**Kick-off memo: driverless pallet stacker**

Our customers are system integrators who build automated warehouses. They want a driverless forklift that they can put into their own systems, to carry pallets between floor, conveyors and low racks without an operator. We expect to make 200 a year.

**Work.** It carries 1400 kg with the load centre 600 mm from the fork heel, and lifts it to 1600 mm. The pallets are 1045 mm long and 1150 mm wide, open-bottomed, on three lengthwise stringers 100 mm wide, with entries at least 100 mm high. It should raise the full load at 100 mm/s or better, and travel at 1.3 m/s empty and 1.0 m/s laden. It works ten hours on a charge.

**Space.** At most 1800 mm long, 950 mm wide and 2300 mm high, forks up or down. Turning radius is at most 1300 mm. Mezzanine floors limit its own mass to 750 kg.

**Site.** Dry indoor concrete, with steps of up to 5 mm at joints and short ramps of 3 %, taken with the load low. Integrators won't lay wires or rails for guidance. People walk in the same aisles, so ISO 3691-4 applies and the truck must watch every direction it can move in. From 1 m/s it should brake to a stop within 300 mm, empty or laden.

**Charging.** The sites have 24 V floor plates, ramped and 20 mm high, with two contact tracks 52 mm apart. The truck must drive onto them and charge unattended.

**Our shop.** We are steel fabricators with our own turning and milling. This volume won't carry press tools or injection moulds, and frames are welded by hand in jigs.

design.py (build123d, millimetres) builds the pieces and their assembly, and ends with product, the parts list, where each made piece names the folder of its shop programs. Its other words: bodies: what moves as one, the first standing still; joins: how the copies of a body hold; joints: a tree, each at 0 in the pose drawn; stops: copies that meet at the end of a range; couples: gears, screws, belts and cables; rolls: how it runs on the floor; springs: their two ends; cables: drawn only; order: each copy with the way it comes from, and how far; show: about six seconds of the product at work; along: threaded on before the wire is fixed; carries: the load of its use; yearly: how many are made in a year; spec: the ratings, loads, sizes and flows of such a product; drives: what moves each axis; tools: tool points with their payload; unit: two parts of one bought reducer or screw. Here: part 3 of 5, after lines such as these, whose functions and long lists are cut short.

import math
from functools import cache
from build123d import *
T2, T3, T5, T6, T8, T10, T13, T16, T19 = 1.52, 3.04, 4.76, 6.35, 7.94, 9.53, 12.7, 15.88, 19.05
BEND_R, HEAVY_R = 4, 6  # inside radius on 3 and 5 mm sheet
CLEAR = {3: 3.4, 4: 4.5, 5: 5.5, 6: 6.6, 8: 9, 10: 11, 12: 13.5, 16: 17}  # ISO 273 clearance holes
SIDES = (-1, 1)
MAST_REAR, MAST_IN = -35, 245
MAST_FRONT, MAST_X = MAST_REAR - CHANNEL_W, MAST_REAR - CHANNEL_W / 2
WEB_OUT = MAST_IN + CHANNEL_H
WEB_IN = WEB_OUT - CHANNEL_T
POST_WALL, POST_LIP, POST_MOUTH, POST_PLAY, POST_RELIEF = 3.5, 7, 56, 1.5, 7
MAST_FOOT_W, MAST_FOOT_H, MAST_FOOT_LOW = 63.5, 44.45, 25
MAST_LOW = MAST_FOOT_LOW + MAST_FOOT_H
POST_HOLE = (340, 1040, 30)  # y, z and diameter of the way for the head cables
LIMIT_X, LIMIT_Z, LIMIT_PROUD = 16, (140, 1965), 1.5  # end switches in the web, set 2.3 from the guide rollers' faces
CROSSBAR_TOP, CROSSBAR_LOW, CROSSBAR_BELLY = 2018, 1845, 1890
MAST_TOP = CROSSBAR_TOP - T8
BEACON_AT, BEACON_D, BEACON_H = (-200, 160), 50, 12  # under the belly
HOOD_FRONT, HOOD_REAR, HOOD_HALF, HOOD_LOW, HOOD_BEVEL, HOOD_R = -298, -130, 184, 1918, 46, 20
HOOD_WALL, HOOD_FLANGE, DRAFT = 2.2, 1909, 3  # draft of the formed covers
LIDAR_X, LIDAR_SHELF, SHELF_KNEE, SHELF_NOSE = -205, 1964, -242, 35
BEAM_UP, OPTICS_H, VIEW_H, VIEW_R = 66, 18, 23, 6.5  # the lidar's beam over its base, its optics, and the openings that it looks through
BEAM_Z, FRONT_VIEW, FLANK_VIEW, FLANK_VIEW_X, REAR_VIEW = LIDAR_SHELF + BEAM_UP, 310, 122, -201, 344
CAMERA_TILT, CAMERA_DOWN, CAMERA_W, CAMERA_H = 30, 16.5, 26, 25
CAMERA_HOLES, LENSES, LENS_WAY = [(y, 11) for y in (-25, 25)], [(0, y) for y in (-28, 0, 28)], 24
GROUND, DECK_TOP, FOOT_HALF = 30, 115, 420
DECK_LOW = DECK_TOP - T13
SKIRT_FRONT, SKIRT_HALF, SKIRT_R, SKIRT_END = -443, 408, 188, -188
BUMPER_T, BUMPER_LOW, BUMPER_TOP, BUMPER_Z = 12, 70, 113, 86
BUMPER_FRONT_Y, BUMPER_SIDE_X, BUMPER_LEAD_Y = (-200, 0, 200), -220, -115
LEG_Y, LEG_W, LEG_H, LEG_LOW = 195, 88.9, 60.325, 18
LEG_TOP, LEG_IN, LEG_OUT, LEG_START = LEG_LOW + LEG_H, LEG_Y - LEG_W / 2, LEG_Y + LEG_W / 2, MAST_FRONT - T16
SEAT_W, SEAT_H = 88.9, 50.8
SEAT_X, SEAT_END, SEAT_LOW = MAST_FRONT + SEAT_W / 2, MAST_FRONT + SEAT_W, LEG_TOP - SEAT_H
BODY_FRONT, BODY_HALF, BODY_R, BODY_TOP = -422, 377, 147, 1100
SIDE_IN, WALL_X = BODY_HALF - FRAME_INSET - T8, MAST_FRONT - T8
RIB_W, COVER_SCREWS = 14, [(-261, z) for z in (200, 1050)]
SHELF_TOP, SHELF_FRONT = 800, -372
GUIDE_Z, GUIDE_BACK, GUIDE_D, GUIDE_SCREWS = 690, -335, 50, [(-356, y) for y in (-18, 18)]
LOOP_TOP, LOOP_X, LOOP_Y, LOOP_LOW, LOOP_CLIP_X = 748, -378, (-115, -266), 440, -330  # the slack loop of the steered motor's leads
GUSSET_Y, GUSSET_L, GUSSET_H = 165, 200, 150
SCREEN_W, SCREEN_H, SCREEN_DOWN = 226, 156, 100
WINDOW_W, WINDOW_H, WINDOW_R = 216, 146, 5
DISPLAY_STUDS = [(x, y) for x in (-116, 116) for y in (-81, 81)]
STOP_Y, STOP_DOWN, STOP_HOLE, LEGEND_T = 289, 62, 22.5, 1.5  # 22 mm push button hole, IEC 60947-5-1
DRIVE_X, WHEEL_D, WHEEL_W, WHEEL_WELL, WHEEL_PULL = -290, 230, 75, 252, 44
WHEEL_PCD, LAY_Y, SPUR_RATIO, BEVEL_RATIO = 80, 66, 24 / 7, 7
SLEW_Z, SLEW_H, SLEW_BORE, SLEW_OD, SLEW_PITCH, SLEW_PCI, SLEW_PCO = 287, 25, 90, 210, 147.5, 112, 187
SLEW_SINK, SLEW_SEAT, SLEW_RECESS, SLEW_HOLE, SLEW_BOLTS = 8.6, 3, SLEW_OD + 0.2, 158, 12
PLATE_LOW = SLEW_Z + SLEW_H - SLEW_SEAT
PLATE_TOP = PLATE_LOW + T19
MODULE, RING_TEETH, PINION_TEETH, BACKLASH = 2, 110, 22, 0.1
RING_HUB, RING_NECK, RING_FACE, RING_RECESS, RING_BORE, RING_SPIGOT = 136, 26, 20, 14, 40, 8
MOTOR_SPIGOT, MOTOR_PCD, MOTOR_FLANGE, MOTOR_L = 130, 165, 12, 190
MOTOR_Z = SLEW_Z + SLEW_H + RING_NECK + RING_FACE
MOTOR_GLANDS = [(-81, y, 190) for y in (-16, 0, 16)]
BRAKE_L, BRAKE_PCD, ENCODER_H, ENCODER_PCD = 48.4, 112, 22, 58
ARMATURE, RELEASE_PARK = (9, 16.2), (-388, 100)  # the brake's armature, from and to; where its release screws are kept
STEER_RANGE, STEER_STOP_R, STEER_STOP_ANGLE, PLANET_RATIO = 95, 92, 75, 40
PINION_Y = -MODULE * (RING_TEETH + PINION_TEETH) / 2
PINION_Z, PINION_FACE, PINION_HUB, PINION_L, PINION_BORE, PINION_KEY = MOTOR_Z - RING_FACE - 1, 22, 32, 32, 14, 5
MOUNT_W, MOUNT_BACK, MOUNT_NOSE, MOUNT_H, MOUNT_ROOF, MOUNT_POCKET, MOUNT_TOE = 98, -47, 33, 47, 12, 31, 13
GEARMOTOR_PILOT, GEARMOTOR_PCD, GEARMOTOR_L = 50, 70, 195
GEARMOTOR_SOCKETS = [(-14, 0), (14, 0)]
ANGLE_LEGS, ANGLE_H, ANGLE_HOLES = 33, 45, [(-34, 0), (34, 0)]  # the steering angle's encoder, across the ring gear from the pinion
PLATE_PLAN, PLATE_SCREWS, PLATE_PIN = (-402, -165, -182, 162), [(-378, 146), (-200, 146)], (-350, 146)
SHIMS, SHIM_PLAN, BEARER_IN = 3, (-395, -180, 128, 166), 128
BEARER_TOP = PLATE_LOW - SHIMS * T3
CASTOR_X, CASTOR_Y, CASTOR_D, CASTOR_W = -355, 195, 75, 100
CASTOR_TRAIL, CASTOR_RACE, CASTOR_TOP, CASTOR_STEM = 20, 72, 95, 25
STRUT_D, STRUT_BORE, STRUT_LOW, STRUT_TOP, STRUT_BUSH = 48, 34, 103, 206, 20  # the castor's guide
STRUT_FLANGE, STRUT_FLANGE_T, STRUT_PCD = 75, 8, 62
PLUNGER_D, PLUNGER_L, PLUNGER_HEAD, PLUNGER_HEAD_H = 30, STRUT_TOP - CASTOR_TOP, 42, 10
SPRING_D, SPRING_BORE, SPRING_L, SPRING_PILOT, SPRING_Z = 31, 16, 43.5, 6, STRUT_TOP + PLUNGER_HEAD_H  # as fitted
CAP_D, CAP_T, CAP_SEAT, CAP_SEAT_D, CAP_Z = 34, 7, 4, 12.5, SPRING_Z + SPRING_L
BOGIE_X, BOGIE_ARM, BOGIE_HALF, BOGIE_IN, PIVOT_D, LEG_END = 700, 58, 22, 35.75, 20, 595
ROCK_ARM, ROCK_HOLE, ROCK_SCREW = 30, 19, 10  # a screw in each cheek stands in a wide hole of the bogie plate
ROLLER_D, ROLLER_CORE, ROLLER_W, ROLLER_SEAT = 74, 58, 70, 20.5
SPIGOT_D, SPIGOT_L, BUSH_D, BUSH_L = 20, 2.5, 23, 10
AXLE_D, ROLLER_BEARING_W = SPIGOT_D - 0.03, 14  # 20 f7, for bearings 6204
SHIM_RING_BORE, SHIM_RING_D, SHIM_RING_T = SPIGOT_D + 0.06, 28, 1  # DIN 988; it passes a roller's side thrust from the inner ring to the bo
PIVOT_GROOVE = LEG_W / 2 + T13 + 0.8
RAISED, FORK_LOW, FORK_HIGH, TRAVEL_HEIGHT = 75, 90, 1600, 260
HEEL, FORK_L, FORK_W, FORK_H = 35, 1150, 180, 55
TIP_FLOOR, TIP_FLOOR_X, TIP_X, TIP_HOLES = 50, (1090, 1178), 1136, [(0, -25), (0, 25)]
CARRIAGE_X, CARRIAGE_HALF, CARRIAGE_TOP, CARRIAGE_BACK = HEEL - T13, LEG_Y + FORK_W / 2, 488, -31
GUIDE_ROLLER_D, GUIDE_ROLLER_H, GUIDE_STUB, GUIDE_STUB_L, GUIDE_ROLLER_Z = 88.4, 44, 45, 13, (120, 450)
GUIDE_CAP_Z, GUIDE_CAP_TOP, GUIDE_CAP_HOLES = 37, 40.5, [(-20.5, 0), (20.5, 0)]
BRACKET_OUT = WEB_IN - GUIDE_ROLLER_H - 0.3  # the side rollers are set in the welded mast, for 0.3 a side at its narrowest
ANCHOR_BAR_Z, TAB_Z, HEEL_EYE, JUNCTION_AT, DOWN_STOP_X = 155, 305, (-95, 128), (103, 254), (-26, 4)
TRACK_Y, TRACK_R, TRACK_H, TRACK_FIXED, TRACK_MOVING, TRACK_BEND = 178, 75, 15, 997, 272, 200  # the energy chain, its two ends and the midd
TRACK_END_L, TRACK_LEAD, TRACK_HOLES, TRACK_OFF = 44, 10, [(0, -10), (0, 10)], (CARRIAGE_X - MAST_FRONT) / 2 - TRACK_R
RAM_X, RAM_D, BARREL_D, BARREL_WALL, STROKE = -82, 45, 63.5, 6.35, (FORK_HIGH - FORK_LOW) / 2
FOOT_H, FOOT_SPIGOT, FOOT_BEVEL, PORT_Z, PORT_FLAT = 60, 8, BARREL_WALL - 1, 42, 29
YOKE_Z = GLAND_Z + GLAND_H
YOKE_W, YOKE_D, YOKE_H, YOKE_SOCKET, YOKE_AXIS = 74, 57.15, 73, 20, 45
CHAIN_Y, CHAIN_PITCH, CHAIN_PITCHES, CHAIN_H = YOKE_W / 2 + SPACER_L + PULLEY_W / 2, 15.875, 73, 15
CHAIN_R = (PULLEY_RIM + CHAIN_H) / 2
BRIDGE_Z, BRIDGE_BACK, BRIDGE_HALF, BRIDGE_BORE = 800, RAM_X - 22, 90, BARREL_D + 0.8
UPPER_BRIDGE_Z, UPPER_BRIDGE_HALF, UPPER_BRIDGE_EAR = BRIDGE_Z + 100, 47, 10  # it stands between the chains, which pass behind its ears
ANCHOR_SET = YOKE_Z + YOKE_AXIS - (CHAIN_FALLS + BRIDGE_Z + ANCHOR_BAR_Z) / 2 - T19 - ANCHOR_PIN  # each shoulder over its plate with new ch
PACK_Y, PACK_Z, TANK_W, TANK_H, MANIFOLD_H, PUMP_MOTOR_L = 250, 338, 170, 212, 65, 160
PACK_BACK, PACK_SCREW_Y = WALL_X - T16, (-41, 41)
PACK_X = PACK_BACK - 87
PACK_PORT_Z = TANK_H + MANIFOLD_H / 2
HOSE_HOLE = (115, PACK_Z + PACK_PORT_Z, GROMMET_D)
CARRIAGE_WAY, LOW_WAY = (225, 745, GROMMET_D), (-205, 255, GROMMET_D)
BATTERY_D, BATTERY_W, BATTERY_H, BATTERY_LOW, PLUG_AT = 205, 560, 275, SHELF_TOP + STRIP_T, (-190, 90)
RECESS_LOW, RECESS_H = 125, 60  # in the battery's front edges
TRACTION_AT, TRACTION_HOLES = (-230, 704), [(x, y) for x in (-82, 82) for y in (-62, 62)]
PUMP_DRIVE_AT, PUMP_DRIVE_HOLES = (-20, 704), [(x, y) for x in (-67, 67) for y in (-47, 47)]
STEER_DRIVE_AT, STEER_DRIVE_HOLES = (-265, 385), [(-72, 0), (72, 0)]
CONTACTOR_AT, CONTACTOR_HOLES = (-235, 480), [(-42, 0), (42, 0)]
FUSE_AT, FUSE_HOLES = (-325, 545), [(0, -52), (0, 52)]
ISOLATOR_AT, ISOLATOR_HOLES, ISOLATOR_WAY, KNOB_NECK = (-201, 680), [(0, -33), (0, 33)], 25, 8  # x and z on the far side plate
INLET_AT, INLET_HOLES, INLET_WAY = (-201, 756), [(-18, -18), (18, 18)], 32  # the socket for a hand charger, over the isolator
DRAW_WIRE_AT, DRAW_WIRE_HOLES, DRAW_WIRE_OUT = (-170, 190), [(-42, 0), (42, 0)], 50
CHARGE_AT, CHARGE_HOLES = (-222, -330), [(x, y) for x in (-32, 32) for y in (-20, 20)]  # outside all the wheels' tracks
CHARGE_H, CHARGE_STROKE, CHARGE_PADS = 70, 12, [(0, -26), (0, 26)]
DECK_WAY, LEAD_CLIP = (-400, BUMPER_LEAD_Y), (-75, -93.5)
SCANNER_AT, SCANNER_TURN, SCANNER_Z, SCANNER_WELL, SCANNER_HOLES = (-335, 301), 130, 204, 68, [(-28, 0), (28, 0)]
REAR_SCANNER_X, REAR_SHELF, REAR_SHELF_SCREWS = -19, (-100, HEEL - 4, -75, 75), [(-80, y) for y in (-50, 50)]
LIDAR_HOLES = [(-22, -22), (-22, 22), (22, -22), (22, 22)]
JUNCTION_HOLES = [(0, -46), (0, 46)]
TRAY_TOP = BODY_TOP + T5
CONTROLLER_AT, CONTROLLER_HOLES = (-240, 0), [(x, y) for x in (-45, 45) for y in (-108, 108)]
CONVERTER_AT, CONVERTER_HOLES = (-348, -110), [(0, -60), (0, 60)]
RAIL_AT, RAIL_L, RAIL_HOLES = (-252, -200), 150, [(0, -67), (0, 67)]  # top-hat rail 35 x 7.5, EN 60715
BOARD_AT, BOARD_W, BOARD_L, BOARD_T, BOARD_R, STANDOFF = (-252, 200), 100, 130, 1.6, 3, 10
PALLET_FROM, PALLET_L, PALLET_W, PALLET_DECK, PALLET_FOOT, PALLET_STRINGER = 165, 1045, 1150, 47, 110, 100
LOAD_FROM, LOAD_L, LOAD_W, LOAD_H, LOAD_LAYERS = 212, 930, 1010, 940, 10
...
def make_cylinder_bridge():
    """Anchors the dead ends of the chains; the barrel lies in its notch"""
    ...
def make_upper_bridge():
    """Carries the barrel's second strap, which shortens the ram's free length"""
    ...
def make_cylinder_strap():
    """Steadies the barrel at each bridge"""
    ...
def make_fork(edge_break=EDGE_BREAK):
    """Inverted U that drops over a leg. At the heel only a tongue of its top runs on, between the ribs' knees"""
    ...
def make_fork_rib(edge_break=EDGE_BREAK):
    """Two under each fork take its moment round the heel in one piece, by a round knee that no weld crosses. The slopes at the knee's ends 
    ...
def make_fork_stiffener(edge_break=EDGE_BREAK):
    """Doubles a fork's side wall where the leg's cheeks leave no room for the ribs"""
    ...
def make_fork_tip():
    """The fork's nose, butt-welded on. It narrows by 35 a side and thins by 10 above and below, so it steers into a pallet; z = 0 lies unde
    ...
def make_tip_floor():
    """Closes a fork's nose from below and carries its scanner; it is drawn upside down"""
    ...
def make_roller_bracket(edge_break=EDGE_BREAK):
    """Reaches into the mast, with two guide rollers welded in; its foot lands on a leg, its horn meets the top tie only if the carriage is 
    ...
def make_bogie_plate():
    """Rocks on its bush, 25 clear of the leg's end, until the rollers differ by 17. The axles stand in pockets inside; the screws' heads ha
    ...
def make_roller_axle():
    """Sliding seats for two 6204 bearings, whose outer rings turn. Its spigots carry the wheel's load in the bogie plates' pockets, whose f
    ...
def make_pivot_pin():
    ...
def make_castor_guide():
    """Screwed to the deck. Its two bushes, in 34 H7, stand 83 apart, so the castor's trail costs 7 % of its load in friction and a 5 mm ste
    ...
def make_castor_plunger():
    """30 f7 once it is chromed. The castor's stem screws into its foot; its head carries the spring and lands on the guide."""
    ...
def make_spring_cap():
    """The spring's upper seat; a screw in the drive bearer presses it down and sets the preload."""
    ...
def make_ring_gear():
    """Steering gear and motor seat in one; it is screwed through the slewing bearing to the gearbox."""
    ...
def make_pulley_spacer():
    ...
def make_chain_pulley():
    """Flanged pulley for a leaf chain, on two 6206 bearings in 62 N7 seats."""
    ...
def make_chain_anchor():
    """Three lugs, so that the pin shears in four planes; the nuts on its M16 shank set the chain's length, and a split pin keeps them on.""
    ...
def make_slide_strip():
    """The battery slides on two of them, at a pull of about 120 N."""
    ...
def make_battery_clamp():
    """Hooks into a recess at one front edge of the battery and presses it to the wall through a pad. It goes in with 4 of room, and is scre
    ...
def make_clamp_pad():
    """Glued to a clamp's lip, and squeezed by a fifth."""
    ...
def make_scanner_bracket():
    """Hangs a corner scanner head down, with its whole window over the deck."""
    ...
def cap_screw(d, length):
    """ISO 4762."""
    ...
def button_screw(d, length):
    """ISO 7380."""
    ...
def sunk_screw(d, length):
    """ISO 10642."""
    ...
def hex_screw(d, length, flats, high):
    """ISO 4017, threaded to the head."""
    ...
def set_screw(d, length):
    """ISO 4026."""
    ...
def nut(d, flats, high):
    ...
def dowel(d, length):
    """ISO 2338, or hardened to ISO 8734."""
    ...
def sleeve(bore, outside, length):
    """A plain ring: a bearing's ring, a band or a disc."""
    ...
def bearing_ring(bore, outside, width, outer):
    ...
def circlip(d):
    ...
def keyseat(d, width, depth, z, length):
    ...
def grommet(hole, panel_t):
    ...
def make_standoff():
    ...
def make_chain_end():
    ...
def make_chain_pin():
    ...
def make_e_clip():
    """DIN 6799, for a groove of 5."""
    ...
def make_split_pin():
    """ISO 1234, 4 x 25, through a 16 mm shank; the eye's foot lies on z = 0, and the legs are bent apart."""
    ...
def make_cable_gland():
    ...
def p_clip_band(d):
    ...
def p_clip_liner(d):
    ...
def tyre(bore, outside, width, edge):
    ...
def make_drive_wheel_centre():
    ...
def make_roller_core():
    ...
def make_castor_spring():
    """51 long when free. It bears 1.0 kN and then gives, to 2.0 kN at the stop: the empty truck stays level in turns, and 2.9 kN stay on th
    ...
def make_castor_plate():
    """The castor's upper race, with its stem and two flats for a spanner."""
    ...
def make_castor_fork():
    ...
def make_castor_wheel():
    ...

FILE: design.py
def make_guide_roller_stub():
    """Weld-in stub of a combined bearing, which comes apart for welding."""
    d = GUIDE_STUB - 0.03
    with BuildPart() as stub:
        revolve(half_section((0, -GUIDE_STUB_L), (d - 2, -GUIDE_STUB_L), (d, 1 - GUIDE_STUB_L), (d, 0), (59, 0), (59, 10), (54, 10), (54, GUIDE_CAP_Z), (28, GUIDE_CAP_Z), (28, 20), (0, 20)), Axis.Z)
        rounds(5, GUIDE_CAP_Z - 11, GUIDE_CAP_Z, GUIDE_CAP_HOLES, CUT)
    return stub.part


def make_guide_roller_cap():
    with BuildPart() as cap:
        rounds(59, GUIDE_CAP_Z, GUIDE_CAP_TOP)
        countersinks(5, GUIDE_CAP_TOP, GUIDE_CAP_HOLES)
        rounds(27.95, 21, GUIDE_CAP_Z)
        rounds(22, -8, 8, [(0, GUIDE_ROLLER_H - 11)], on=Plane.YZ)
    return cap.part


def make_guide_roller_ring():
    with BuildPart() as part:
        revolve(half_section((54.1, 10.05), (GUIDE_ROLLER_D, 10.05), (GUIDE_ROLLER_D, 40), (60, 40), (60, GUIDE_CAP_Z - 0.05), (54.1, GUIDE_CAP_Z - 0.05)), Axis.Z)
        chamfer(rims(part, (GUIDE_ROLLER_D, 10.05), (GUIDE_ROLLER_D, 40)), 2)
    return part.part


# ================================================================ drive unit, as sold
def make_gearbox_housing():
    """Cast case: the helical stage lies over the wheel, the bevel stage beside it."""
    axle = Plane(origin=(0, 0, WHEEL_D / 2), z_dir=Y)
    with BuildPart() as case:
        rounds(RING_HUB, WHEEL_D + 6, SLEW_Z)
        rounds(114, WHEEL_D + 8, WHEEL_D + 46, [(0, LAY_Y)])
        rounds(SLEW_BORE - 0.03, SLEW_Z, SLEW_Z + 8)
        block(-34, 34, WHEEL_W / 2 + 4, 93, WHEEL_D / 2, WHEEL_D + 12, 12)
        rounds(128, 22, 96, on=axle)
        rounds(116, 38, 78, mode=CUT, on=axle)
        rounds(45.1, 22, 88.1, mode=CUT, on=axle)
        rounds(25.1, 165, 245, [(0, LAY_Y)], CUT)
        rounds(104, 244.9, 265.1, [(0, LAY_Y)], CUT)
        rounds(36, 244.9, 265.1, mode=CUT)
        rounds(30.1, 265, SLEW_Z + 8, mode=CUT)
        rounds(8, SLEW_Z - 18, SLEW_Z, GEARBOX_SCREWS, CUT)
    return case.part


def make_gearbox_output():
    with BuildPart() as shaft:
        revolve(half_section((0, -5), (44.9, -5), (44.9, 5), (104, 5), (104, 21), (45, 21), (45, 38.1), (112, 42), (112, 57.5), (70, 57.5), (45, 52), (45, 88), (0, 88)), Axis.Z)
        rounds(10, 5, 21, ring(WHEEL_PCD, 5), CUT)
    return shaft.part

def make_gearbox_layshaft():
    wheel = 2 * LAY_Y * SPUR_RATIO / (1 + SPUR_RATIO) - 0.6
    with BuildPart() as shaft:
        revolve(half_section((0, 152), (12, 152), (16, 171), (16, 175), (25, 175), (25, 245), (wheel, 245), (wheel, 265), (0, 265)), Axis.Z)
    return shaft.part


def make_gearbox_input():
    with BuildPart() as pinion:
        rounds(2 * LAY_Y / (1 + SPUR_RATIO) - 0.6, 245, 265)
        rounds(30, 265, 300)
        rounds(19, 270, 300, mode=CUT)
        block(0, 12.3, -3, 3, 270, 300, mode=CUT)
    return pinion.part


def make_slewing_ring(outer):
    p, h, c = SLEW_PITCH, 7, SLEW_H / 2
    with BuildPart() as part:
        if outer:
            revolve(half_section((p + 0.5, 0), (SLEW_OD, 0), (SLEW_OD, SLEW_H), (p + 0.5, SLEW_H), (p + 0.5, c + h), (p + 0.2 + 2 * h, c), (p + 0.5, c - h)), Axis.Z)
            chamfer(rims(part, (SLEW_OD, 0), (SLEW_OD, SLEW_H)), 1.2)
            rounds(CLEAR[8], 0, SLEW_H, ring(SLEW_PCO, SLEW_BOLTS), CUT)
            rounds(14, 0, SLEW_SINK, ring(SLEW_PCO, SLEW_BOLTS), CUT)
        else:
            revolve(half_section((SLEW_BORE, 0), (p - 0.5, 0), (p - 0.5, c - h), (p, c - h), (p + 2 * h, c), (p, c + h), (p - 0.5, c + h), (p - 0.5, SLEW_H), (SLEW_BORE, SLEW_H)), Axis.Z)
            chamfer(rims(part, (SLEW_BORE, 0), (SLEW_BORE, SLEW_H)), 1.2)
            rounds(CLEAR[8], 0, SLEW_H, GEARBOX_SCREWS, CUT)
    return part.part


def make_traction_stator():
    with BuildPart() as case:
        revolve(half_section((25.1, -4), (MOTOR_SPIGOT - 0.03, -4), (MOTOR_SPIGOT - 0.03, 0), (184, 0), (184, MOTOR_FLANGE), (140, MOTOR_FLANGE), (140, 30), (136, 32), (136, MOTOR_L - 24),
                             (140, MOTOR_L - 22), (140, MOTOR_L), (25.1, MOTOR_L), (25.1, 162.1), (81, 162.1), (81, 27.9), (25.1, 27.9)), Axis.Z)
        block(-92, -62, -26, 26, 125, MOTOR_GLANDS[0][2] - 10, 4)
        rounds(13, MOTOR_GLANDS[0][2] - 10, MOTOR_GLANDS[0][2], [g[:2] for g in MOTOR_GLANDS])
        rounds(CLEAR[8], 0, MOTOR_FLANGE, ring(MOTOR_PCD, 4, 45), CUT)
        rounds(6, MOTOR_L - 15, MOTOR_L, ring(BRAKE_PCD, 3), CUT)
    return case.part


def make_traction_rotor():
    with BuildPart() as rotor:
        revolve(half_section((0, 271 - MOTOR_Z), (18.98, 271 - MOTOR_Z), (18.98, 300 - MOTOR_Z), (25, 300 - MOTOR_Z), (25, 28), (80, 28), (80, 162), (25, 162), (25, MOTOR_L), (20, MOTOR_L),
                             (20, MOTOR_L + 30), (8, MOTOR_L + 30), (8, MOTOR_L + BRAKE_L + 10), (0, MOTOR_L + BRAKE_L + 10)), Axis.Z)
        keyseat(19, 6, 3.5, 285 - MOTOR_Z, 22)
        keyseat(20, 6, 3.5, MOTOR_L + 10, 18)
    return rotor.part


BRAKE_PLUG, ENCODER_PLUGS = (30, 40), [(4, -11), (4, 11)]


def make_brake_body():
    """Coil, springs and armature of the spring-applied brake, on three sleeves. Two screws from the drive plate draw the armature off, so that a dead truck can be pushed."""
    low, high = ARMATURE
    with BuildPart() as body:
        revolve(half_section((38, low), (126, low), (126, high), (128, high), (128, BRAKE_L - 1.3), (125.4, BRAKE_L), (38, BRAKE_L)), Axis.Z)
        rounds(10, 0, low, ring(BRAKE_PCD, 3))
        rounds(6.4, 0, BRAKE_L, ring(BRAKE_PCD, 3), CUT)
        rounds(5, low, high, RELEASE_HOLES, CUT)
        rounds(CLEAR[5], high, BRAKE_L, RELEASE_HOLES, CUT)
        rounds(3, BRAKE_L - 8, BRAKE_L, ring(ENCODER_PCD, 2, 90), CUT)
        sockets(BRAKE_L, [BRAKE_PLUG], 10, 8)
    return body.part


def make_brake_disc():
    with BuildPart() as disc:
        rounds(98, 0.05, 8.95)
        rounds(34, 0.05, 20)
        rounds(20, 0, 20, mode=CUT)
        block(0, 12.8, -3, 3, 0, 20, mode=CUT)
    return disc.part


def make_encoder():
    with BuildPart() as encoder:
        rounds(46, 0, ENCODER_H)
        block(-6, 6, -35, 35, 0, 3, 3)
        rounds(8.4, 0, 12, mode=CUT)
        rounds(CLEAR[3], 0, 3, ring(ENCODER_PCD, 2, 90), CUT)
        sockets(ENCODER_H, ENCODER_PLUGS)
    return encoder.part


def make_angle_encoder():
    """Stands on two legs over its own pinion."""
    with BuildPart() as encoder:
        rounds(12, 0, ANGLE_LEGS, ANGLE_HOLES)
        block(-42, 42, -12, 12, ANGLE_LEGS, ANGLE_LEGS + 5, 6)
        rounds(42, ANGLE_LEGS, ANGLE_LEGS + ANGLE_H)
        rounds(CLEAR[5], 0, ANGLE_LEGS + 5, ANGLE_HOLES, CUT)
        rounds(10.1, ANGLE_LEGS, ANGLE_LEGS + 8, mode=CUT)
        rounds(16.1, ANGLE_LEGS + 7.95, ANGLE_LEGS + 14.05, mode=CUT)
        sockets(ANGLE_LEGS + ANGLE_H, [(0, 0)])
    return encoder.part


def make_angle_pinion():
    with BuildPart() as pinion:
        extrude(Pos(0, 0, ANGLE_LEGS - 19) * teeth(PINION_TEETH), amount=12, dir=Z)
        rounds(10, ANGLE_LEGS - 7, ANGLE_LEGS + 8)
        rounds(16, ANGLE_LEGS + 8, ANGLE_LEGS + 14)
    return pinion.part


def make_steering_reducer():
    with BuildPart() as case:
        block(-31, 31, -31, 31, 0, 8, 3)
        rounds(GEARMOTOR_PILOT - 0.03, -3, 0)
        rounds(58, 8, 75)
        rounds(17.1, -3, 22, mode=CUT)
        rounds(44, 21.9, 62, mode=CUT)
        rounds(12.1, 62, 75, mode=CUT)
        rounds(CLEAR[5], 0, 8, ring(GEARMOTOR_PCD, 4, 45), CUT)
    return case.part


def make_steering_motor():
    with BuildPart() as case:
        revolve(half_section((12.1, 75), (56, 75), (56, GEARMOTOR_L - 28), (54, GEARMOTOR_L - 27), (54, GEARMOTOR_L), (0, GEARMOTOR_L), (0, 175), (12.1, 175), (12.1, 155.1), (31, 155.1), (31, 89.9), (12.1, 89.9)), Axis.Z)
        sockets(GEARMOTOR_L, GEARMOTOR_SOCKETS, 14)
    return case.part


def make_steering_rotor():
    """With the sun wheel on its shaft."""
    with BuildPart() as rotor:
        rounds(12, 45.5, 174)
        rounds(30, 90, 155)
    return rotor.part


def make_steering_output():
    """Planet carrier and output shaft."""
    end = PINION_Z - PLATE_TOP - MOUNT_H
    with BuildPart() as shaft:
        rounds(43, 22, 45)
        rounds(17, end + PINION_L, 22)
        rounds(PINION_BORE - 0.02, end + 1, end + PINION_L)
        keyseat(PINION_BORE, PINION_KEY, 3, end + 15, 22)
    return shaft.part


# ================================================================ hydraulics and electrics, as sold
PACK_PLUGS, PUMP_STUDS = [(-80, 33), (-80, -33)], [(x, TANK_H + MANIFOLD_H + 125) for x in (-18, 18)]


def make_pack_tank():
    with BuildPart() as tank:
        block(-TANK_W / 2, TANK_W / 2, -TANK_W / 2, TANK_W / 2, 0, TANK_H, 25)
        fillet(tank.edges().group_by(Axis.Z)[0], 8)
        block(3 - TANK_W / 2, TANK_W / 2 - 3, 3 - TANK_W / 2, TANK_W / 2 - 3, 6, TANK_H - 3, 22, CUT)
        rounds(26, TANK_H, TANK_H + 24, [(-68, 0)])  # filler and breather
    return tank.part


def make_pack_manifold():
    """Gear pump, relief, check and flow valves, with the lowering solenoid and the pressure transmitter."""
    side = Plane(origin=(0, 0, PACK_PORT_Z), x_dir=X, z_dir=Y)
    with BuildPart() as manifold:
        block(-52, PACK_BACK - PACK_X, -58, 58, TANK_H, TANK_H + MANIFOLD_H, 4)
        rounds(19, -70, -58, on=side)
        rounds(8, -70, -60, mode=CUT, on=side)
        front = Plane(origin=(0, 0, PACK_PORT_Z + 10), x_dir=-Y, z_dir=-X)
        rounds(36, 52, 98, [(-33, 0)], on=front)
        rounds(22, 52, 92, [(33, 0)], on=front)
        sockets(PACK_PORT_Z + 18, PACK_PLUGS, h=18)
        rounds(10, PACK_BACK - PACK_X - 20, PACK_BACK - PACK_X, [(y, PACK_PORT_Z) for y in PACK_SCREW_Y], CUT, Plane.YZ)
    return manifold.part


def make_pack_motor():
    low = TANK_H + MANIFOLD_H
    with BuildPart() as motor:
        rounds(112, low, low + PUMP_MOTOR_L)
        chamfer(rims(motor, (112, low + PUMP_MOTOR_L)), 5)
        rounds(16, 48, 68, PUMP_STUDS, on=Plane.XZ)
    return motor.part


def make_burst_valve():
    """Shuts the cylinder's port if the hose fails; its collar has a soft seal."""
    with BuildPart() as valve:
        rounds(14, -12, 0)
        rounds(19, 0, 6)
        with BuildSketch(Plane.XY.offset(6)):
            RegularPolygon(9.5, 6, major_radius=False)
        extrude(amount=26)
        rounds(14, 32, 42)
        rounds(7, -12, 42, mode=CUT)
    return valve.part


BATTERY_FRONT = Plane(seat((-BATTERY_D / 2, *PLUG_AT), -X, -Y))
PLUG_FLOOR, PLUG_ROOF = Plane(origin=(0, -25, 0), x_dir=X, z_dir=-Y), Plane(origin=(0, 25, 0), x_dir=-X, z_dir=Y)
PLUG_POLES, PLUG_SIGNALS, PLUG_OUTLETS = [(x, 22) for x in (45, 15, -15, -45)], [(30, 40), (-30, 40)], [(-20, 28), (20, 28)]
PLUG_INLET = (0, 40)


def plug_nose(mode, on, grip=0):
    with BuildSketch(on) as nose_plan:
        RectangleRounded(90 + grip, 30 + grip, 8)
    extrude(nose_plan.sketch, amount=-20, mode=mode)


def make_battery():
    """Eight 180 Ah cells and their management board in a steel case; its one socket and its pull handle face the cover."""
    front = -BATTERY_D / 2
    with BuildPart() as battery:
        block(front, -front, -BATTERY_W / 2, BATTERY_W / 2, 0, BATTERY_H, 5)
        block(12 + front, -front - 12, 12 - BATTERY_W / 2, BATTERY_W / 2 - 12, BATTERY_H, BATTERY_H + 2, 5)
        for side in SIDES:
            for deep, wide in ((T3, 35), (T3 + BEND_R, BEND_R)):
                block(front, front + deep, side * BATTERY_W / 2, side * (BATTERY_W / 2 - wide), RECESS_LOW, RECESS_LOW + RECESS_H, mode=CUT)
        extrude(bent_section(Plane.XY.offset(PLUG_AT[1]), 10, 8, (front, -85), (front - 43, -85), (front - 43, 85), (front, 85)), amount=10, both=True)
        plug_nose(CUT, BATTERY_FRONT)
    return battery.part


def make_battery_plug():
    with BuildPart() as shell:
        block(-62, 62, -25, 25, 0, 48, 5)
        plug_nose(Mode.ADD, Plane.XY, grip=0.06)
        sockets(0, PLUG_POLES, 18, on=PLUG_FLOOR)
        sockets(0, PLUG_SIGNALS, 10, on=PLUG_FLOOR)
        sockets(0, [PLUG_INLET], 13, on=PLUG_FLOOR)
        sockets(0, PLUG_OUTLETS, 14, on=PLUG_ROOF)
    return shell.part


def unit(base, case, fixings, screw, r=4):
    """An electrical unit on its flange: base and case as (x, y, z)."""
    block(-base[0] / 2, base[0] / 2, -base[1] / 2, base[1] / 2, 0, base[2], r)
    block(-case[0] / 2, case[0] / 2, -case[1] / 2, case[1] / 2, base[2], case[2], r)
    rounds(CLEAR[screw], 0, base[2], fixings, CUT)


TRACTION_POLES, TRACTION_PLUGS = ([(x, y) for x in range(-60, 61, 24)] for y in (42, -42))
PUMP_POLES, PUMP_PLUGS = [(x, y) for x in (42, -42) for y in (28, -28)], [(0, -28), (0, 28)]
STEER_PLUGS = [(x, 0) for x in (-40, 0, 40)]
CONTACTOR_POLES, CONTACTOR_PLUGS = [(-20, 12), (20, 12), (20, -12)], [(-20, -12), (0, 0)]
FUSE_POLES, ISOLATOR_POLES, ISOLATOR_PLUG = [(0, 30), (0, -30)], [(12, -14), (12, 14)], (-15, 0)
CONVERTER_PLUGS = [(12, y) for y in (-39, -13, 13, 39)]
CONTROLLER_PLUGS = [(x, y) for y in (-70, 70) for x in (-42, -14, 14, 42)]
SAFETY_PLUGS = [(x, y) for y in (-14, 0, 14) for x in range(-40, 41, 16)]
SWITCH_PLUGS, RETURN_PLUG = [(x, 0) for x in (-36, -12, 12, 36)], (0, 50)


def make_traction_drive():
    with BuildPart() as drive:
        unit((180, 140, 8), (148, 132, 52), TRACTION_HOLES, 5)
        rounds(17, 52, 62, TRACTION_POLES)
        sockets(52, TRACTION_PLUGS, 16)
    return drive.part


def make_pump_drive():
    with BuildPart() as drive:
        unit((150, 110, 8), (118, 102, 46), PUMP_DRIVE_HOLES, 5)
        rounds(17, 46, 56, PUMP_POLES)
        sockets(46, PUMP_PLUGS, 16)
    return drive.part


def make_steering_drive():
    with BuildPart() as drive:
        unit((158, 80, 5), (128, 76, 36), STEER_DRIVE_HOLES, 5)
        sockets(36, STEER_PLUGS, 14)
    return drive.part


def make_contactor():
    with BuildPart() as contactor:
        unit((98, 50, 5), (66, 50, 62), CONTACTOR_HOLES, 5)
        rounds(17, 62, 72, CONTACTOR_POLES)
        sockets(62, CONTACTOR_PLUGS, 10)
    return contactor.part


def make_fuse_holder():
    with BuildPart() as holder:
        unit((36, 118, 5), (36, 88, 30), FUSE_HOLES, 5)
        rounds(17, 30, 40, FUSE_POLES)
    return holder.part


def make_isolator():
    with BuildPart() as switch:
        unit((60, 80, 5), (60, 50, 44), ISOLATOR_HOLES, 5)
        rounds(17, 44, 54, ISOLATOR_POLES)
        sockets(44, [ISOLATOR_PLUG], 10)
        rounds(23, -T8 - KNOB_NECK, 0)
        rounds(4, -T8 - KNOB_NECK, 3 - T8, mode=CUT)
    return switch.part


def make_isolator_knob():
    with BuildPart() as knob:
        rounds(50, 1, 12)
        block(-6, 6, -24, 24, 12, 30, 4)
        rounds(23, 1, KNOB_NECK, mode=CUT)
        rounds(CLEAR[4], KNOB_NECK, 2 * KNOB_NECK, mode=CUT)
        rounds(8, 2 * KNOB_NECK, 30, mode=CUT)
    return knob.part


INLET_LEAD = Plane(origin=(0, 0, 10), x_dir=-Y, z_dir=-X)


def make_charge_socket():
    neck = INLET_WAY - 2
    with BuildPart() as socket:
        block(-25, 25, -25, 25, 0, 5, 5)
        rounds(34, 5, 20)
        rounds(neck, -T8 - 10, 0)
        outer_grooves(neck, [(neck - 2, -T8 - 3, -T8 - 2)])
        block(-12, 12, -2, 2, -T8 - 16, -T8 - 10, 1)
        rounds(CLEAR[5], 0, 5, INLET_HOLES, CUT)
        sockets(15, [(0, 0)], 13, 12, INLET_LEAD)
    return socket.part


def make_draw_wire_encoder():
    with BuildPart() as encoder:
        unit((96, 60, 5), (68, 76, 66), DRAW_WIRE_HOLES, 5)
        rounds(12, -50, -38, [(0, DRAW_WIRE_OUT)], on=Plane.XZ)
        sockets(38, [(22, -25)], on=Plane(origin=(0, 0, 0), x_dir=X, z_dir=Y))
    return encoder.part


CHARGE_POLES = [(-14, 0), (14, 0)]


def make_charge_block():
    """Each contact is sprung down in a pocket of its own."""
    with BuildPart() as part:
        block(-42, 42, -50, 50, -CHARGE_H, 0, 6)
        rounds(8, -18, 0, CHARGE_HOLES, CUT)
        rounds(14, 0, 10, CHARGE_POLES)
        for _, y in CHARGE_PADS:
            block(-24.1, 24.1, y - 10.1, y + 10.1, -CHARGE_H, 6 - CHARGE_H, 2, CUT)
            block(-28.1, 28.1, y - 14.1, y + 14.1, 6 - CHARGE_H, 30 - CHARGE_H, 2, CUT)
    return part.part


def make_charge_contact():
    """Hangs 12 over the floor. A ramped floor plate 20 high, which skirt and frame pass over, pushes it in by 8."""
    with BuildPart() as contact:
        block(-34, 34, -18, 18, -CHARGE_STROKE - 8, -CHARGE_STROKE, 8)
        chamfer(contact.edges().group_by(Axis.Z)[0], 6)
        block(-24, 24, -10, 10, -CHARGE_STROKE, 6, 2)
        block(-28, 28, -14, 14, 6, 10, 2)
    return contact.part


def make_bumper():
    """Pressure-sensitive edge on its rail; it runs on along the foot of each post."""
    with BuildPart() as bumper:
        with BuildSketch(Plane.XY.offset(BUMPER_LOW)):
            add(skirt_plan(-BUMPER_T, SKIRT_END - 1))
        extrude(amount=BUMPER_TOP - BUMPER_LOW)
        fillet([e for e in bumper.edges().filter_by(Plane.XY) if e.center().X < SKIRT_END - 2], 5)
        extrude(skirt_plan(0), amount=DECK_TOP, mode=CUT)
        rounds(5, SKIRT_FRONT - 9, SKIRT_FRONT, [(y, BUMPER_Z) for y in BUMPER_FRONT_Y], CUT, Plane.YZ)
        rounds(5, -SKIRT_HALF - 9, SKIRT_HALF + 9, [(BUMPER_SIDE_X, BUMPER_Z)], CUT, Plane.XZ)
        out = FOOT_HALF + BUMPER_T
        for side in SIDES:
            block(SKIRT_END - 25, MAST_REAR + T19, side * SKIRT_HALF, side * out, BUMPER_LOW, BUMPER_TOP)
        block(SKIRT_END - 1, 0, -FOOT_HALF, FOOT_HALF, 0, DECK_TOP, mode=CUT)
        fillet([e for e in bumper.edges() if abs(e.center().Y) > out - 0.01], 5)
        rounds(5, -FOOT_HALF - 9, FOOT_HALF + 9, [(MAST_X, BUMPER_Z)], CUT, Plane.XZ)
    return bumper.part


def make_scanner():
    """Safety laser scanner, 80 x 80 x 95; its beam turns 67 above its base."""
    with BuildPart() as scanner:
        block(-40, 40, -40, 40, 0, 52, 12)
        revolve(half_section((0, 52), (72, 52), (62, 84), (62, 93), (58, 95), (0, 95)), Axis.Z)
        rounds(5, 0, 9, SCANNER_HOLES, CUT)
        sockets(40, [(0, 25)], on=Plane.XZ)
    return scanner.part


def make_tip_scanner():
    """Flat laser scanner; it looks out of the fork's nose over 100 degrees."""
    with BuildPart() as scanner:
        block(-40, 40, -40, 40, 0, 20)
        fillet(scanner.edges().filter_by(Axis.Z).group_by(Axis.X)[-1], 30)
        rounds(4, 0, 8, TIP_HOLES, CUT)
        sockets(40, [(0, 10)], 10, 8, Plane(origin=(0, 0, 0), x_dir=-Y, z_dir=-X))
    return scanner.part


def make_lidar():
    low, high = BEAM_UP - OPTICS_H / 2, BEAM_UP + OPTICS_H / 2
    with BuildPart() as lidar:
        block(-30, 30, -30, 30, 0, low, 5)
        revolve(half_section((0, low), (58, low), (54, high), (54, high + 3), (50, high + 5), (0, high + 5)), Axis.Z)
        rounds(3, 0, 7, LIDAR_HOLES, CUT)
        sockets(30, [(0, -25)], on=Plane(origin=(0, 0, 0), x_dir=X, z_dir=Y))
    return lidar.part


def make_depth_camera():
    with BuildPart() as camera:
        block(-CAMERA_W / 2, CAMERA_W / 2, -45, 45, 0, CAMERA_H, 7)
        rounds(12, CAMERA_H - 1, CAMERA_H, LENSES, CUT)
        rounds(4, -CAMERA_W / 2, 8 - CAMERA_W / 2, CAMERA_HOLES, CUT, Plane.YZ)
        sockets(45, [(0, 11)], 9, on=Plane(origin=(0, 0, 0), x_dir=-X, z_dir=Y))
    return camera.part


@cache
def barrel_sensor():
    """M12 x 1 barrel; its face lies at z = 0."""
    with BuildPart() as sensor:
        rounds(12, 0, 38)
        sockets(38, [(0, 0)], 10, 8)
    return sensor.part


JUNCTION_PLUGS = [(0, y) for y in range(30, -31, -15)]


def make_junction_box():
    with BuildPart() as box:
        unit((34, 108, 5), (34, 78, 18), JUNCTION_HOLES, 5)
        sockets(18, JUNCTION_PLUGS)
    return box.part


def make_track_end():
    """End bracket of the energy chain, with the strain relief for its two leads."""
    with BuildPart() as bracket:
        block(-17, 17, -TRACK_END_L / 2, TRACK_END_L / 2, 0, TRACK_OFF + TRACK_H / 2, 2)
        rounds(CLEAR[5], 0, TRACK_OFF + TRACK_H / 2, TRACK_HOLES, CUT)
        rounds(5.2, -TRACK_END_L / 2, TRACK_END_L / 2, [(side * TRACK_LEAD, TRACK_OFF) for side in SIDES], CUT, Plane.XZ)
    return bracket.part


def make_vehicle_controller():
    with BuildPart() as controller:
        unit((120, 230, 5), (120, 196, 50), CONTROLLER_HOLES, 4)
        for y in range(-30, 31, 10):
            block(-50, 50, y - 2.5, y + 2.5, 44, 50, mode=CUT)  # cooling ribs
        sockets(50, CONTROLLER_PLUGS)
    return controller.part


def make_converter():
    with BuildPart() as converter:
        unit((56, 132, 5), (56, 106, 32), CONVERTER_HOLES, 4)
        sockets(32, CONVERTER_PLUGS)
    return converter.part


def make_sounder():
    """Its horn opens outside the console."""
    with BuildPart() as sounder:
        rounds(30, 0, 8)
        revolve(half_section((0, 2), (8, 2), (24, 8), (0, 8)), Axis.Z, mode=CUT)
        rounds(22, -16, 0)
        rounds(20, -30, -16)
        sockets(30, [(0, 0)], 8, 6, UNDER)
    return sounder.part


BEACON_LEAD = Plane(origin=(0, 0, -18), x_dir=-X, z_dir=-Y)


def make_beacon():
    """A flat amber dome that shines all round; its lead leaves at the side."""
    with BuildPart() as beacon:
        rounds(BEACON_D, 0, BEACON_H)
        fillet(rims(beacon, (BEACON_D, BEACON_H)), 9)
        rounds(22, -12, 0)
        rounds(20, -24, -12)
        rounds(4.5, 6, 10, mode=CUT, on=BEACON_LEAD)
    return beacon.part


def make_rail():
    with BuildPart() as rail:
        extrude(bent_section(Plane.XZ, 1, 0.8, (-17.5, 7), (-13, 7), (-13, 0.5), (13, 0.5), (13, 7), (17.5, 7)), amount=RAIL_L / 2, both=True)
        rounds(CLEAR[4], 0, 1, RAIL_HOLES, CUT)
    return rail.part


def rail_unit(width, plugs, rear_plugs=()):
    """A unit whose foot clips over the rail's lips."""
    with BuildPart() as part:
        block(-48, 48, -width / 2, width / 2, 4, 72, 2)
        block(-17.5, 17.5, -width, width, 6.5, 7.5, mode=CUT)
        block(-16, 16, -width, width, 0, 7, mode=CUT)
        sockets(72, plugs, 10, 8)
        for point in rear_plugs:
            sockets(48, [point], 10, 8, Plane.YZ)
    return part.part


def make_display():
    with BuildPart() as display:
        block(-SCREEN_W / 2 - 10, SCREEN_W / 2 + 10, -SCREEN_H / 2 - 10, SCREEN_H / 2 + 10, 0, 3, 5)
        block(-SCREEN_W / 2 - 1.2, SCREEN_W / 2 + 1.2, -SCREEN_H / 2 - 1.2, SCREEN_H / 2 + 1.2, 2, 3, 3.2, CUT)
        block(1 - WINDOW_W / 2, WINDOW_W / 2 - 1, 1 - WINDOW_H / 2, WINDOW_H / 2 - 1, -30, 0, WINDOW_R)
        rounds(4, -12, 0, DISPLAY_STUDS)
        sockets(30, [(-75, -30)], on=Plane(origin=(0, 0, 0), x_dir=X, z_dir=-Z))
    return display.part


def make_screen():
    with BuildPart() as screen:
        block(-SCREEN_W / 2, SCREEN_W / 2, -SCREEN_H / 2, SCREEN_H / 2, 2, 3, 2)
    return screen.part


def make_stop_body():
    with BuildPart() as body:
        rounds(29.5, 0, 11)
        fillet(rims(body, (29.5, 11)), 1.2)
        rounds(22, -13, 0)
        rounds(18.2, 5, 11, mode=CUT)
    return body.part


def make_stop_head():
    with BuildPart() as head:
        rounds(40, 16, 33)
        fillet(rims(head, (40, 33)), 9)
        rounds(18.1, 10, 16)
    return head.part


def make_stop_contacts():
    with BuildPart() as contacts:
        block(-14.75, 14.75, -14.75, 14.75, -19, -13, 2)
        block(-10, 10, -19, 19, -47, -19)
        rounds(6.5, -47, -44, [(x, y) for x in (-5, 5) for y in (-14, 14)], CUT)
    return contacts.part


def make_reset_button():
    with BuildPart() as button:
        rounds(25, 0, 2.2)
        chamfer(rims(button, (25, 2.2)), 0.8)
        rounds(17, 2.2, 2.5)
        rounds(22, -16, 0)
        rounds(20, -30, -16)
    return button.part


# ================================================================ the load
def make_pallet():
    """Open-bottomed, with three stringers; z = 0 lies on the forks."""
    with BuildPart() as pallet:
        block(0, PALLET_L, -PALLET_W / 2, PALLET_W / 2, 0, PALLET_DECK)
        for y in (-1, 0, 1):
            middle = y * (PALLET_W - PALLET_STRINGER) / 2
            block(0, PALLET_L, middle - PALLET_STRINGER / 2, middle + PALLET_STRINGER / 2, -PALLET_FOOT, 0)
    return pallet.part


def make_load():
    """A stack of flat cartons."""
    with BuildPart() as stack:
        block(0, LOAD_L, -LOAD_W / 2, LOAD_W / 2, 0, LOAD_H)
        with BuildSketch(*[Plane.XY.offset(LOAD_H * k / LOAD_LAYERS) for k in range(1, LOAD_LAYERS)]):
            panel(0, LOAD_L, -LOAD_W / 2, LOAD_W / 2)
            panel(4, LOAD_L - 4, 4 - LOAD_W / 2, LOAD_W / 2 - 4, mode=CUT)
        extrude(amount=1.5, both=True, mode=CUT)
    return stack.part


# ================================================================ places
def across(x):
    """A plate drawn as (y, z), from x toward the forks."""
    return Plane.YZ.offset(x).location


def along(y, t):
    """A plate of thickness t drawn as (x, z), with its middle at y."""
    return Plane.XZ.offset(-y - t / 2).location


def level(z):
    return Pos(0, 0, z)


def flipped(side, t):
    """A flat piece drawn for +y, turned over for the other side."""
    return Location() if side > 0 else Pos(0, 0, t) * Rot(180, 0, 0)


def behind(wall, x, y):
    """The place inside a wall of the hood where the lidar's beam, from (x, y), runs through it; z points out, x is level."""
    inner, level_way = wall.offset(-HOOD_WALL), Z.cross(wall.z_dir).normalized()
    return seat(inner.intersect(Axis((x, y, BEAM_Z), level_way.cross(Z))), wall.z_dir, level_way)


def at(place, points, z):
    """The seats of screws on a unit."""
    return [place * Pos(x, y, z) for x, y in points]


DRIVE = Pos(DRIVE_X, 0, 0)
WHEEL = seat((DRIVE_X, 0, WHEEL_D / 2), Y, X)
RING = DRIVE * level(SLEW_Z + SLEW_H)
MOTOR = DRIVE * level(MOTOR_Z)
BRAKE = MOTOR * level(MOTOR_L)
MOUNT = Pos(DRIVE_X, PINION_Y, PLATE_TOP)
GEARMOTOR = MOUNT * level(MOUNT_H)
PINION = Pos(DRIVE_X, PINION_Y, PINION_Z) * Rot(0, 0, 90)
ANGLE_ENCODER = Pos(DRIVE_X, -PINION_Y, PLATE_TOP)
LOOP_CLIP_SEAT = seat((LOOP_CLIP_X, LOOP_Y[1], SHELF_TOP - T6), -Z, Y)
CASTORS = [Pos(CASTOR_X, side * CASTOR_Y, 0) for side in SIDES]
BOGIES = [seat((BOGIE_X, side * LEG_Y, ROLLER_D / 2), Y, X) for side in SIDES]
ROLLERS = [bogie * Pos(end * BOGIE_ARM, 0, 0) for bogie in BOGIES for end in SIDES]
FACES = [Rot(180, 0, 0), Location()]  # the two ends of a symmetric piece
LIFT, RAM = level(RAISED), Pos(RAM_X, 0, RAISED / 2)
CYLINDER = Pos(RAM_X, 0, 0)
BURST_VALVE = CYLINDER * seat((0, PORT_FLAT, LEG_TOP + PORT_Z), Y)
SHAFT = RAM * seat((0, 0, YOKE_Z + YOKE_AXIS), Y, X)
PULLEYS = [SHAFT * level(side * CHAIN_Y) for side in SIDES]
GUIDE_ROLLERS = [LIFT * seat((MAST_X, side * BRACKET_OUT, z), side * Y, X) for side in SIDES for z in GUIDE_ROLLER_Z]
ANCHORS = [Pos(RAM_X + way * CHAIN_R, side * CHAIN_Y, z + T19 + ANCHOR_SET) for way, z in ((-1, BRIDGE_Z), (1, ANCHOR_BAR_Z + RAISED)) for side in SIDES]
POSTS = [Pos(MAST_X, side * WEB_OUT, 0) * Rot(0, 0, 90 - 90 * side) for side in SIDES]
PACK = Pos(PACK_X, PACK_Y, PACK_Z)
BATTERY = Pos(WALL_X - BATTERY_D / 2, 0, BATTERY_LOW)
BATTERY_PLUG = BATTERY * BATTERY_FRONT.location
TRACTION_DRIVE, PUMP_DRIVE = (on_wall(place, WALL_X - T10) for place in (TRACTION_AT, PUMP_DRIVE_AT))
STEER_DRIVE, CONTACTOR, FUSE = (on_wall(place) for place in (STEER_DRIVE_AT, CONTACTOR_AT, FUSE_AT))
ISOLATOR = seat((ISOLATOR_AT[0], SIDE_IN, ISOLATOR_AT[1]), -Y, X)
INLET = seat((INLET_AT[0], SIDE_IN, INLET_AT[1]), -Y, X)
DRAW_WIRE = seat((MAST_FRONT, *DRAW_WIRE_AT), X, Y)
CLIP = Pos(*LEAD_CLIP, LEG_TOP) * Rot(0, 0, 90) * Pos(-P_CLIPS[6][0], 0, 0)
CHARGER = Pos(*CHARGE_AT, DECK_LOW)
CHARGE_CONTACTS = at(CHARGER, CHARGE_PADS, -CHARGE_H)
SCANNER_BRACKETS = [Pos(SCANNER_AT[0], side * SCANNER_AT[1], 0) * Rot(0, 0, side * SCANNER_TURN) for side in SIDES]
SCANNERS = [place * level(SCANNER_Z) * Rot(180, 0, 0) for place in SCANNER_BRACKETS] + [Pos(REAR_SCANNER_X, 0, SEAT_LOW)]
LIMIT_SWITCHES = [seat((MAST_X + LIMIT_X, WEB_IN - LIMIT_PROUD, z), Y, X) for z in LIMIT_Z]
FORKS = [LIFT * Pos(0, side * LEG_Y, 0) for side in SIDES]
TIP_SCANNERS = [place * Pos(TIP_X, 0, TIP_FLOOR) for place in FORKS]
PHOTOCELL = LIFT * seat((HEEL - 1, *HEEL_EYE), -X, Y)
JUNCTION = LIFT * on_wall(JUNCTION_AT, CARRIAGE_X)
TRACK_ENDS = [seat((MAST_FRONT, TRACK_Y, TRACK_FIXED), X, Y), LIFT * on_wall((TRACK_Y, TRACK_MOVING), CARRIAGE_X)]
CONTROLLER, CONVERTER, RAIL, BOARD = (Pos(*place, TRAY_TOP) for place in (CONTROLLER_AT, CONVERTER_AT, RAIL_AT, BOARD_AT))
SAFETY, SWITCH, RADIO = (RAIL * Pos(0, y, 0) for y in (-36, 8, 42))
DISPLAY = DISPLAY_FACE.location
STOPS = at(CONSOLE_FACE.location, STOP_BUTTONS, LEGEND_T)
LIDAR = Pos(LIDAR_X, 0, LIDAR_SHELF)

CAMERA, RESET, SOUNDER = CAMERA_BACK.location, RESET_FACE.location, SOUNDER_FACE.location
FRONT_PANE, FLANK_PANES = behind(HOOD_FACE, HOOD_FRONT, 0), [behind(flank, FLANK_VIEW_X, flank.origin.Y) for flank in HOOD_FLANKS]
BEACONS = [seat((x, y, CROSSBAR_BELLY), -Z, X) for x, y in both([BEACON_AT])]
COVER_SEATS = [seat((x, side * BODY_HALF, z), side * Y) for side in SIDES for x, z in COVER_SCREWS]

if __name__ == "__main__":
    leg, leg_cheek, shoe, foot_plate, channel, tie_lug = make_leg(), make_leg_cheek(), make_mast_shoe(), make_foot_plate(), make_mast_channel(), make_tie_lug()
    mast_foot, gusset, tray_lug, cover_rib, bogie_plate = make_mast_foot(), make_gusset(), make_tray_lug(), make_cover_rib(), make_bogie_plate()
    axle, pivot_pin, roller_core, roller_tyre = make_roller_axle(), make_pivot_pin(), make_roller_core(), tyre(ROLLER_CORE, ROLLER_D, ROLLER_W, 3)
    spring_cap, castor_spring, castor_plate, castor_fork, castor_wheel = make_spring_cap(), make_castor_spring(), make_castor_plate(), make_castor_fork(), make_castor_wheel()
    castor_guide, castor_plunger, cover_pad, beacon = make_castor_guide(), make_castor_plunger(), make_cover_pad(), make_beacon()
    chain_pin, e_clip, split_pin, slide_strip, clamp_pad = make_chain_pin(), make_e_clip(), make_split_pin(), make_slide_strip(), make_clamp_pad()
    fork, fork_rib, stiffener, fork_tip, tip_floor, roller_bracket = make_fork(), make_fork_rib(), make_fork_stiffener(), make_fork_tip(), make_tip_floor(), make_roller_bracket()
    bearer, drive_shim, tip_scanner, track_end = make_drive_bearer(), make_drive_shim(), make_tip_scanner(), make_track_end()
    guide_stub, guide_ring, guide_cap = make_guide_roller_stub(), make_guide_roller_ring(), make_guide_roller_cap()
    pulley, spacer, anchor, chain_end = make_chain_pulley(), make_pulley_spacer(), make_chain_anchor(), make_chain_end()
    cylinder_strap = make_cylinder_strap()
    battery_clamp, scanner_bracket, scanner, standoff, charge_contact = make_battery_clamp(), make_scanner_bracket(), make_scanner(), make_standoff(), make_charge_contact()
    stop_body, stop_head, stop_contacts = make_stop_body(), make_stop_head(), make_stop_contacts()

    assembly = Compound(children=[
        *[Pos(LEG_START, side * LEG_Y, LEG_LOW + LEG_H / 2) * leg for side in SIDES],  # Leg
        *[Pos(BOGIE_X, side * LEG_Y, ROLLER_D / 2) * along(end * (LEG_W + T13) / 2, T13) * leg_cheek for side in SIDES for end in SIDES],  # Leg cheek
        across(LEG_START) * make_front_beam(),  # Front beam-1
        Pos(SEAT_X, 0, SEAT_LOW + SEAT_H / 2) * make_cylinder_seat(),  # Cylinder seat-1
        *[Pos(MAST_FRONT, side * (LEG_OUT + MAST_FOOT_W / 2), MAST_LOW - MAST_FOOT_H / 2) * mast_foot for side in SIDES],  # Mast foot
        *[place * Rot(0, 0, 180) * level(MAST_LOW) * channel for place in POSTS],  # Mast channel
        *[place * level(MAST_TOP - T19) * tie_lug for place in POSTS],  # Tie lug
        *[Pos(MAST_REAR + T19 / 2, 0, 0) * Rot(0, 0, 90 - 90 * side) * across(-T19 / 2) * shoe for side in SIDES],  # Mast shoe
        *[along(side * (FOOT_HALF - T19 / 2), T19) * foot_plate for side in SIDES],  # Foot plate
        level(DECK_LOW) * make_deck(),  # Deck-1
        make_skirt(),  # Skirt-1
        across(WALL_X) * make_cross_wall(),  # Cross wall-1
        level(BRIDGE_Z) * make_cylinder_bridge(),  # Cylinder bridge-1
        level(UPPER_BRIDGE_Z) * make_upper_bridge(),  # Upper bridge-1
        along(-SIDE_IN - T8 / 2, T8) * make_side_plate(),  # Side plate-1
        along(SIDE_IN + T8 / 2, T8) * make_isolator_side_plate(),  # Isolator side plate-1
        *[Pos(WALL_X, 0, BEARER_TOP - T16) * along(side * GUSSET_Y, T10) * gusset for side in SIDES],  # Gusset
        *[level(BEARER_TOP - T16) * flipped(side, T16) * bearer for side in SIDES],  # Drive bearer
        level(SHELF_TOP - T6) * make_battery_shelf(),  # Battery shelf-1
        make_cable_guide(),  # Cable guide-1
        *[seat((x, y, SHELF_TOP - T6 - T3), -Z) * button_screw(4, 8) for x, y in GUIDE_SCREWS],  # Guide screw
        DRIVE * level(GUIDE_Z) * grommet(GUIDE_D, T3),  # Guide grommet-1
        *[seat((WALL_X, y, z), X) * grommet(d, T8) for y, z, d in (HOSE_HOLE, CARRIAGE_WAY, LOW_WAY)],  # Wall grommet
        seat((WALL_X, *POST_HOLE[:2]), X) * grommet(POST_HOLE[2], T8 + POST_PLAY + POST_WALL),  # Post grommet-1
        Pos(*DECK_WAY, DECK_TOP) * make_cable_gland(),  # Cable gland-1
        CLIP * p_clip_band(6),  # Clip band-1
        CLIP * p_clip_liner(6),  # Clip liner-1
        Pos(*LEAD_CLIP, LEG_TOP + 2 * P_CLIP_T + 0.2) * cap_screw(5, 12),  # Clip screw-1
        LOOP_CLIP_SEAT * p_clip_band(25),  # Loop clip band-1
        LOOP_CLIP_SEAT * p_clip_liner(25),  # Loop clip liner-1
        LOOP_CLIP_SEAT * Pos(P_CLIPS[25][0], 0, 2 * P_CLIP_T + 0.2) * cap_screw(5, 8),  # Loop clip screw-1
        *[level(BODY_TOP - T8) * flipped(side, T8) * tray_lug for side in SIDES],  # Tray lug
        make_plinth(),  # Plinth-1
        make_bumper(),  # Bumper-1
        *[seat((SKIRT_FRONT + T5, y, BUMPER_Z), X) * cap_screw(5, 12) for y in BUMPER_FRONT_Y],  # Bumper screw
        *[seat((BUMPER_SIDE_X, side * (SKIRT_HALF - T5), BUMPER_Z), -side * Y) * cap_screw(5, 12) for side in SIDES],  # Bumper screw
        *[seat((MAST_X, side * (FOOT_HALF - T19), BUMPER_Z), -side * Y) * cap_screw(5, 25) for side in SIDES],  # Bumper foot screw

        *[place * axle for place in ROLLERS],  # Roller axle
        *[place * roller_core for place in ROLLERS],  # Load roller core
        *[place * roller_tyre for place in ROLLERS],  # Load roller tyre
        *[place * face * level(ROLLER_SEAT) * bearing_ring(20, 47, ROLLER_BEARING_W, False) for place in ROLLERS for face in FACES],  # Roller bearing inner
        *[place * face * level(ROLLER_SEAT) * bearing_ring(20, 47, ROLLER_BEARING_W, True) for place in ROLLERS for face in FACES],  # Roller bearing outer
        *[place * face * level(ROLLER_SEAT + ROLLER_BEARING_W) * sleeve(SHIM_RING_BORE, SHIM_RING_D, SHIM_RING_T) for place in ROLLERS for face in FACES],  # Shim ring
        *[place * face * level(BOGIE_IN) * bogie_plate for place in BOGIES for face in FACES],  # Bogie plate
        *[place * face * level(BOGIE_IN + T8 - BUSH_L) * sleeve(PIVOT_D + 0.02, BUSH_D, BUSH_L) for place in BOGIES for face in FACES],  # Bogie bush
        *[place * face * level(BOGIE_IN + T8) * sunk_screw(8, 20) for place in ROLLERS for face in FACES],  # Axle screw
        *[place * pivot_pin for place in BOGIES],  # Pivot pin
        *[place * face * seat((PIVOT_D / 2 + 16, 0, (LEG_W + T13) / 2), X) * set_screw(6, 16) for place in BOGIES for face in FACES],  # Pivot set screw
        *[place * face * level(PIVOT_GROOVE) * circlip(PIVOT_D) for place in BOGIES for face in FACES],  # Pivot circlip
        *[place * face * Pos(-ROCK_ARM, 0, LEG_W / 2 + T13) * cap_screw(ROCK_SCREW, 20) for place in BOGIES for face in FACES],  # Bogie stop screw
        *[place * castor_guide for place in CASTORS],  # Castor guide
        *[place * level(z) * sleeve(PLUNGER_D + 0.02, STRUT_BORE, STRUT_BUSH) for place in CASTORS for z in (STRUT_LOW, STRUT_TOP - STRUT_BUSH - 0.5)],  # Castor bush
        *[place * level(CASTOR_TOP) * castor_plunger for place in CASTORS],  # Castor plunger
        *[place * level(SPRING_Z) * castor_spring for place in CASTORS],  # Castor spring
        *[place * level(CAP_Z) * spring_cap for place in CASTORS],  # Spring cap
        *[place * level(CAP_Z + CAP_SEAT + 35) * set_screw(12, 35) for place in CASTORS],  # Preload screw
        *[place * level(BEARER_TOP - T16 - 6) * nut(12, 18, 6) for place in CASTORS],  # Preload nut
        *[place * castor_plate for place in CASTORS],  # Castor plate
        *[place * castor_fork for place in CASTORS],  # Castor fork
        *[place * seat((CASTOR_TRAIL, 0, CASTOR_D / 2), Y, X) * face * castor_wheel for place in CASTORS for face in FACES],  # Castor wheel
        *[Pos(x, y, DECK_TOP + STRUT_FLANGE_T) * cap_screw(6, 20) for x, y in CASTOR_SCREWS],  # Castor screw

        *[Pos(x, y, BEARER_TOP - 14) * dowel(8, 40) for x, y in both([PLATE_PIN])],  # Plate dowel
        *[level(BEARER_TOP + k * T3) * flipped(side, T3) * drive_shim for k in range(SHIMS) for side in SIDES],  # Drive shim
        level(PLATE_LOW) * make_drive_plate(),  # Drive plate-1
        *[Pos(x, y, PLATE_TOP) * cap_screw(10, 45) for x, y in both(PLATE_SCREWS)],  # Plate screw
        *[Pos(x, y, PLATE_TOP) * hex_screw(5, 40, 8, 3.5) for x, y in both([RELEASE_PARK])],  # Brake release screw
        DRIVE * level(SLEW_Z) * make_slewing_ring(True),  # Slewing outer ring-1
        DRIVE * level(SLEW_Z) * make_slewing_ring(False),  # Slewing inner ring-1
        *[DRIVE * seat((x, y, SLEW_Z + SLEW_SINK), -Z) * cap_screw(8, 30) for x, y in ring(SLEW_PCO, SLEW_BOLTS)],  # Slewing screw
        *[Pos(x, y, PLATE_TOP - 16) * dowel(8, 24) for x, y in STEER_STOPS],  # Steering stop
        RING * make_ring_gear(),  # Ring gear-1
        RING * Pos(-STEER_STOP_R, 0, RING_NECK - 8) * dowel(8, 24),  # Gear stop-1
        *[place * cap_screw(8, 70) for place in at(RING, GEARBOX_SCREWS, RING_NECK + RING_FACE - RING_RECESS)],  # Gearbox screw
        DRIVE * make_gearbox_housing(),  # Gearbox housing-1
        DRIVE * make_gearbox_input(),  # Gearbox input-1
        DRIVE * Pos(0, LAY_Y, 0) * make_gearbox_layshaft(),  # Gearbox layshaft-1
        WHEEL * make_gearbox_output(),  # Gearbox output-1
        WHEEL * make_drive_wheel_centre(),  # Drive wheel centre-1
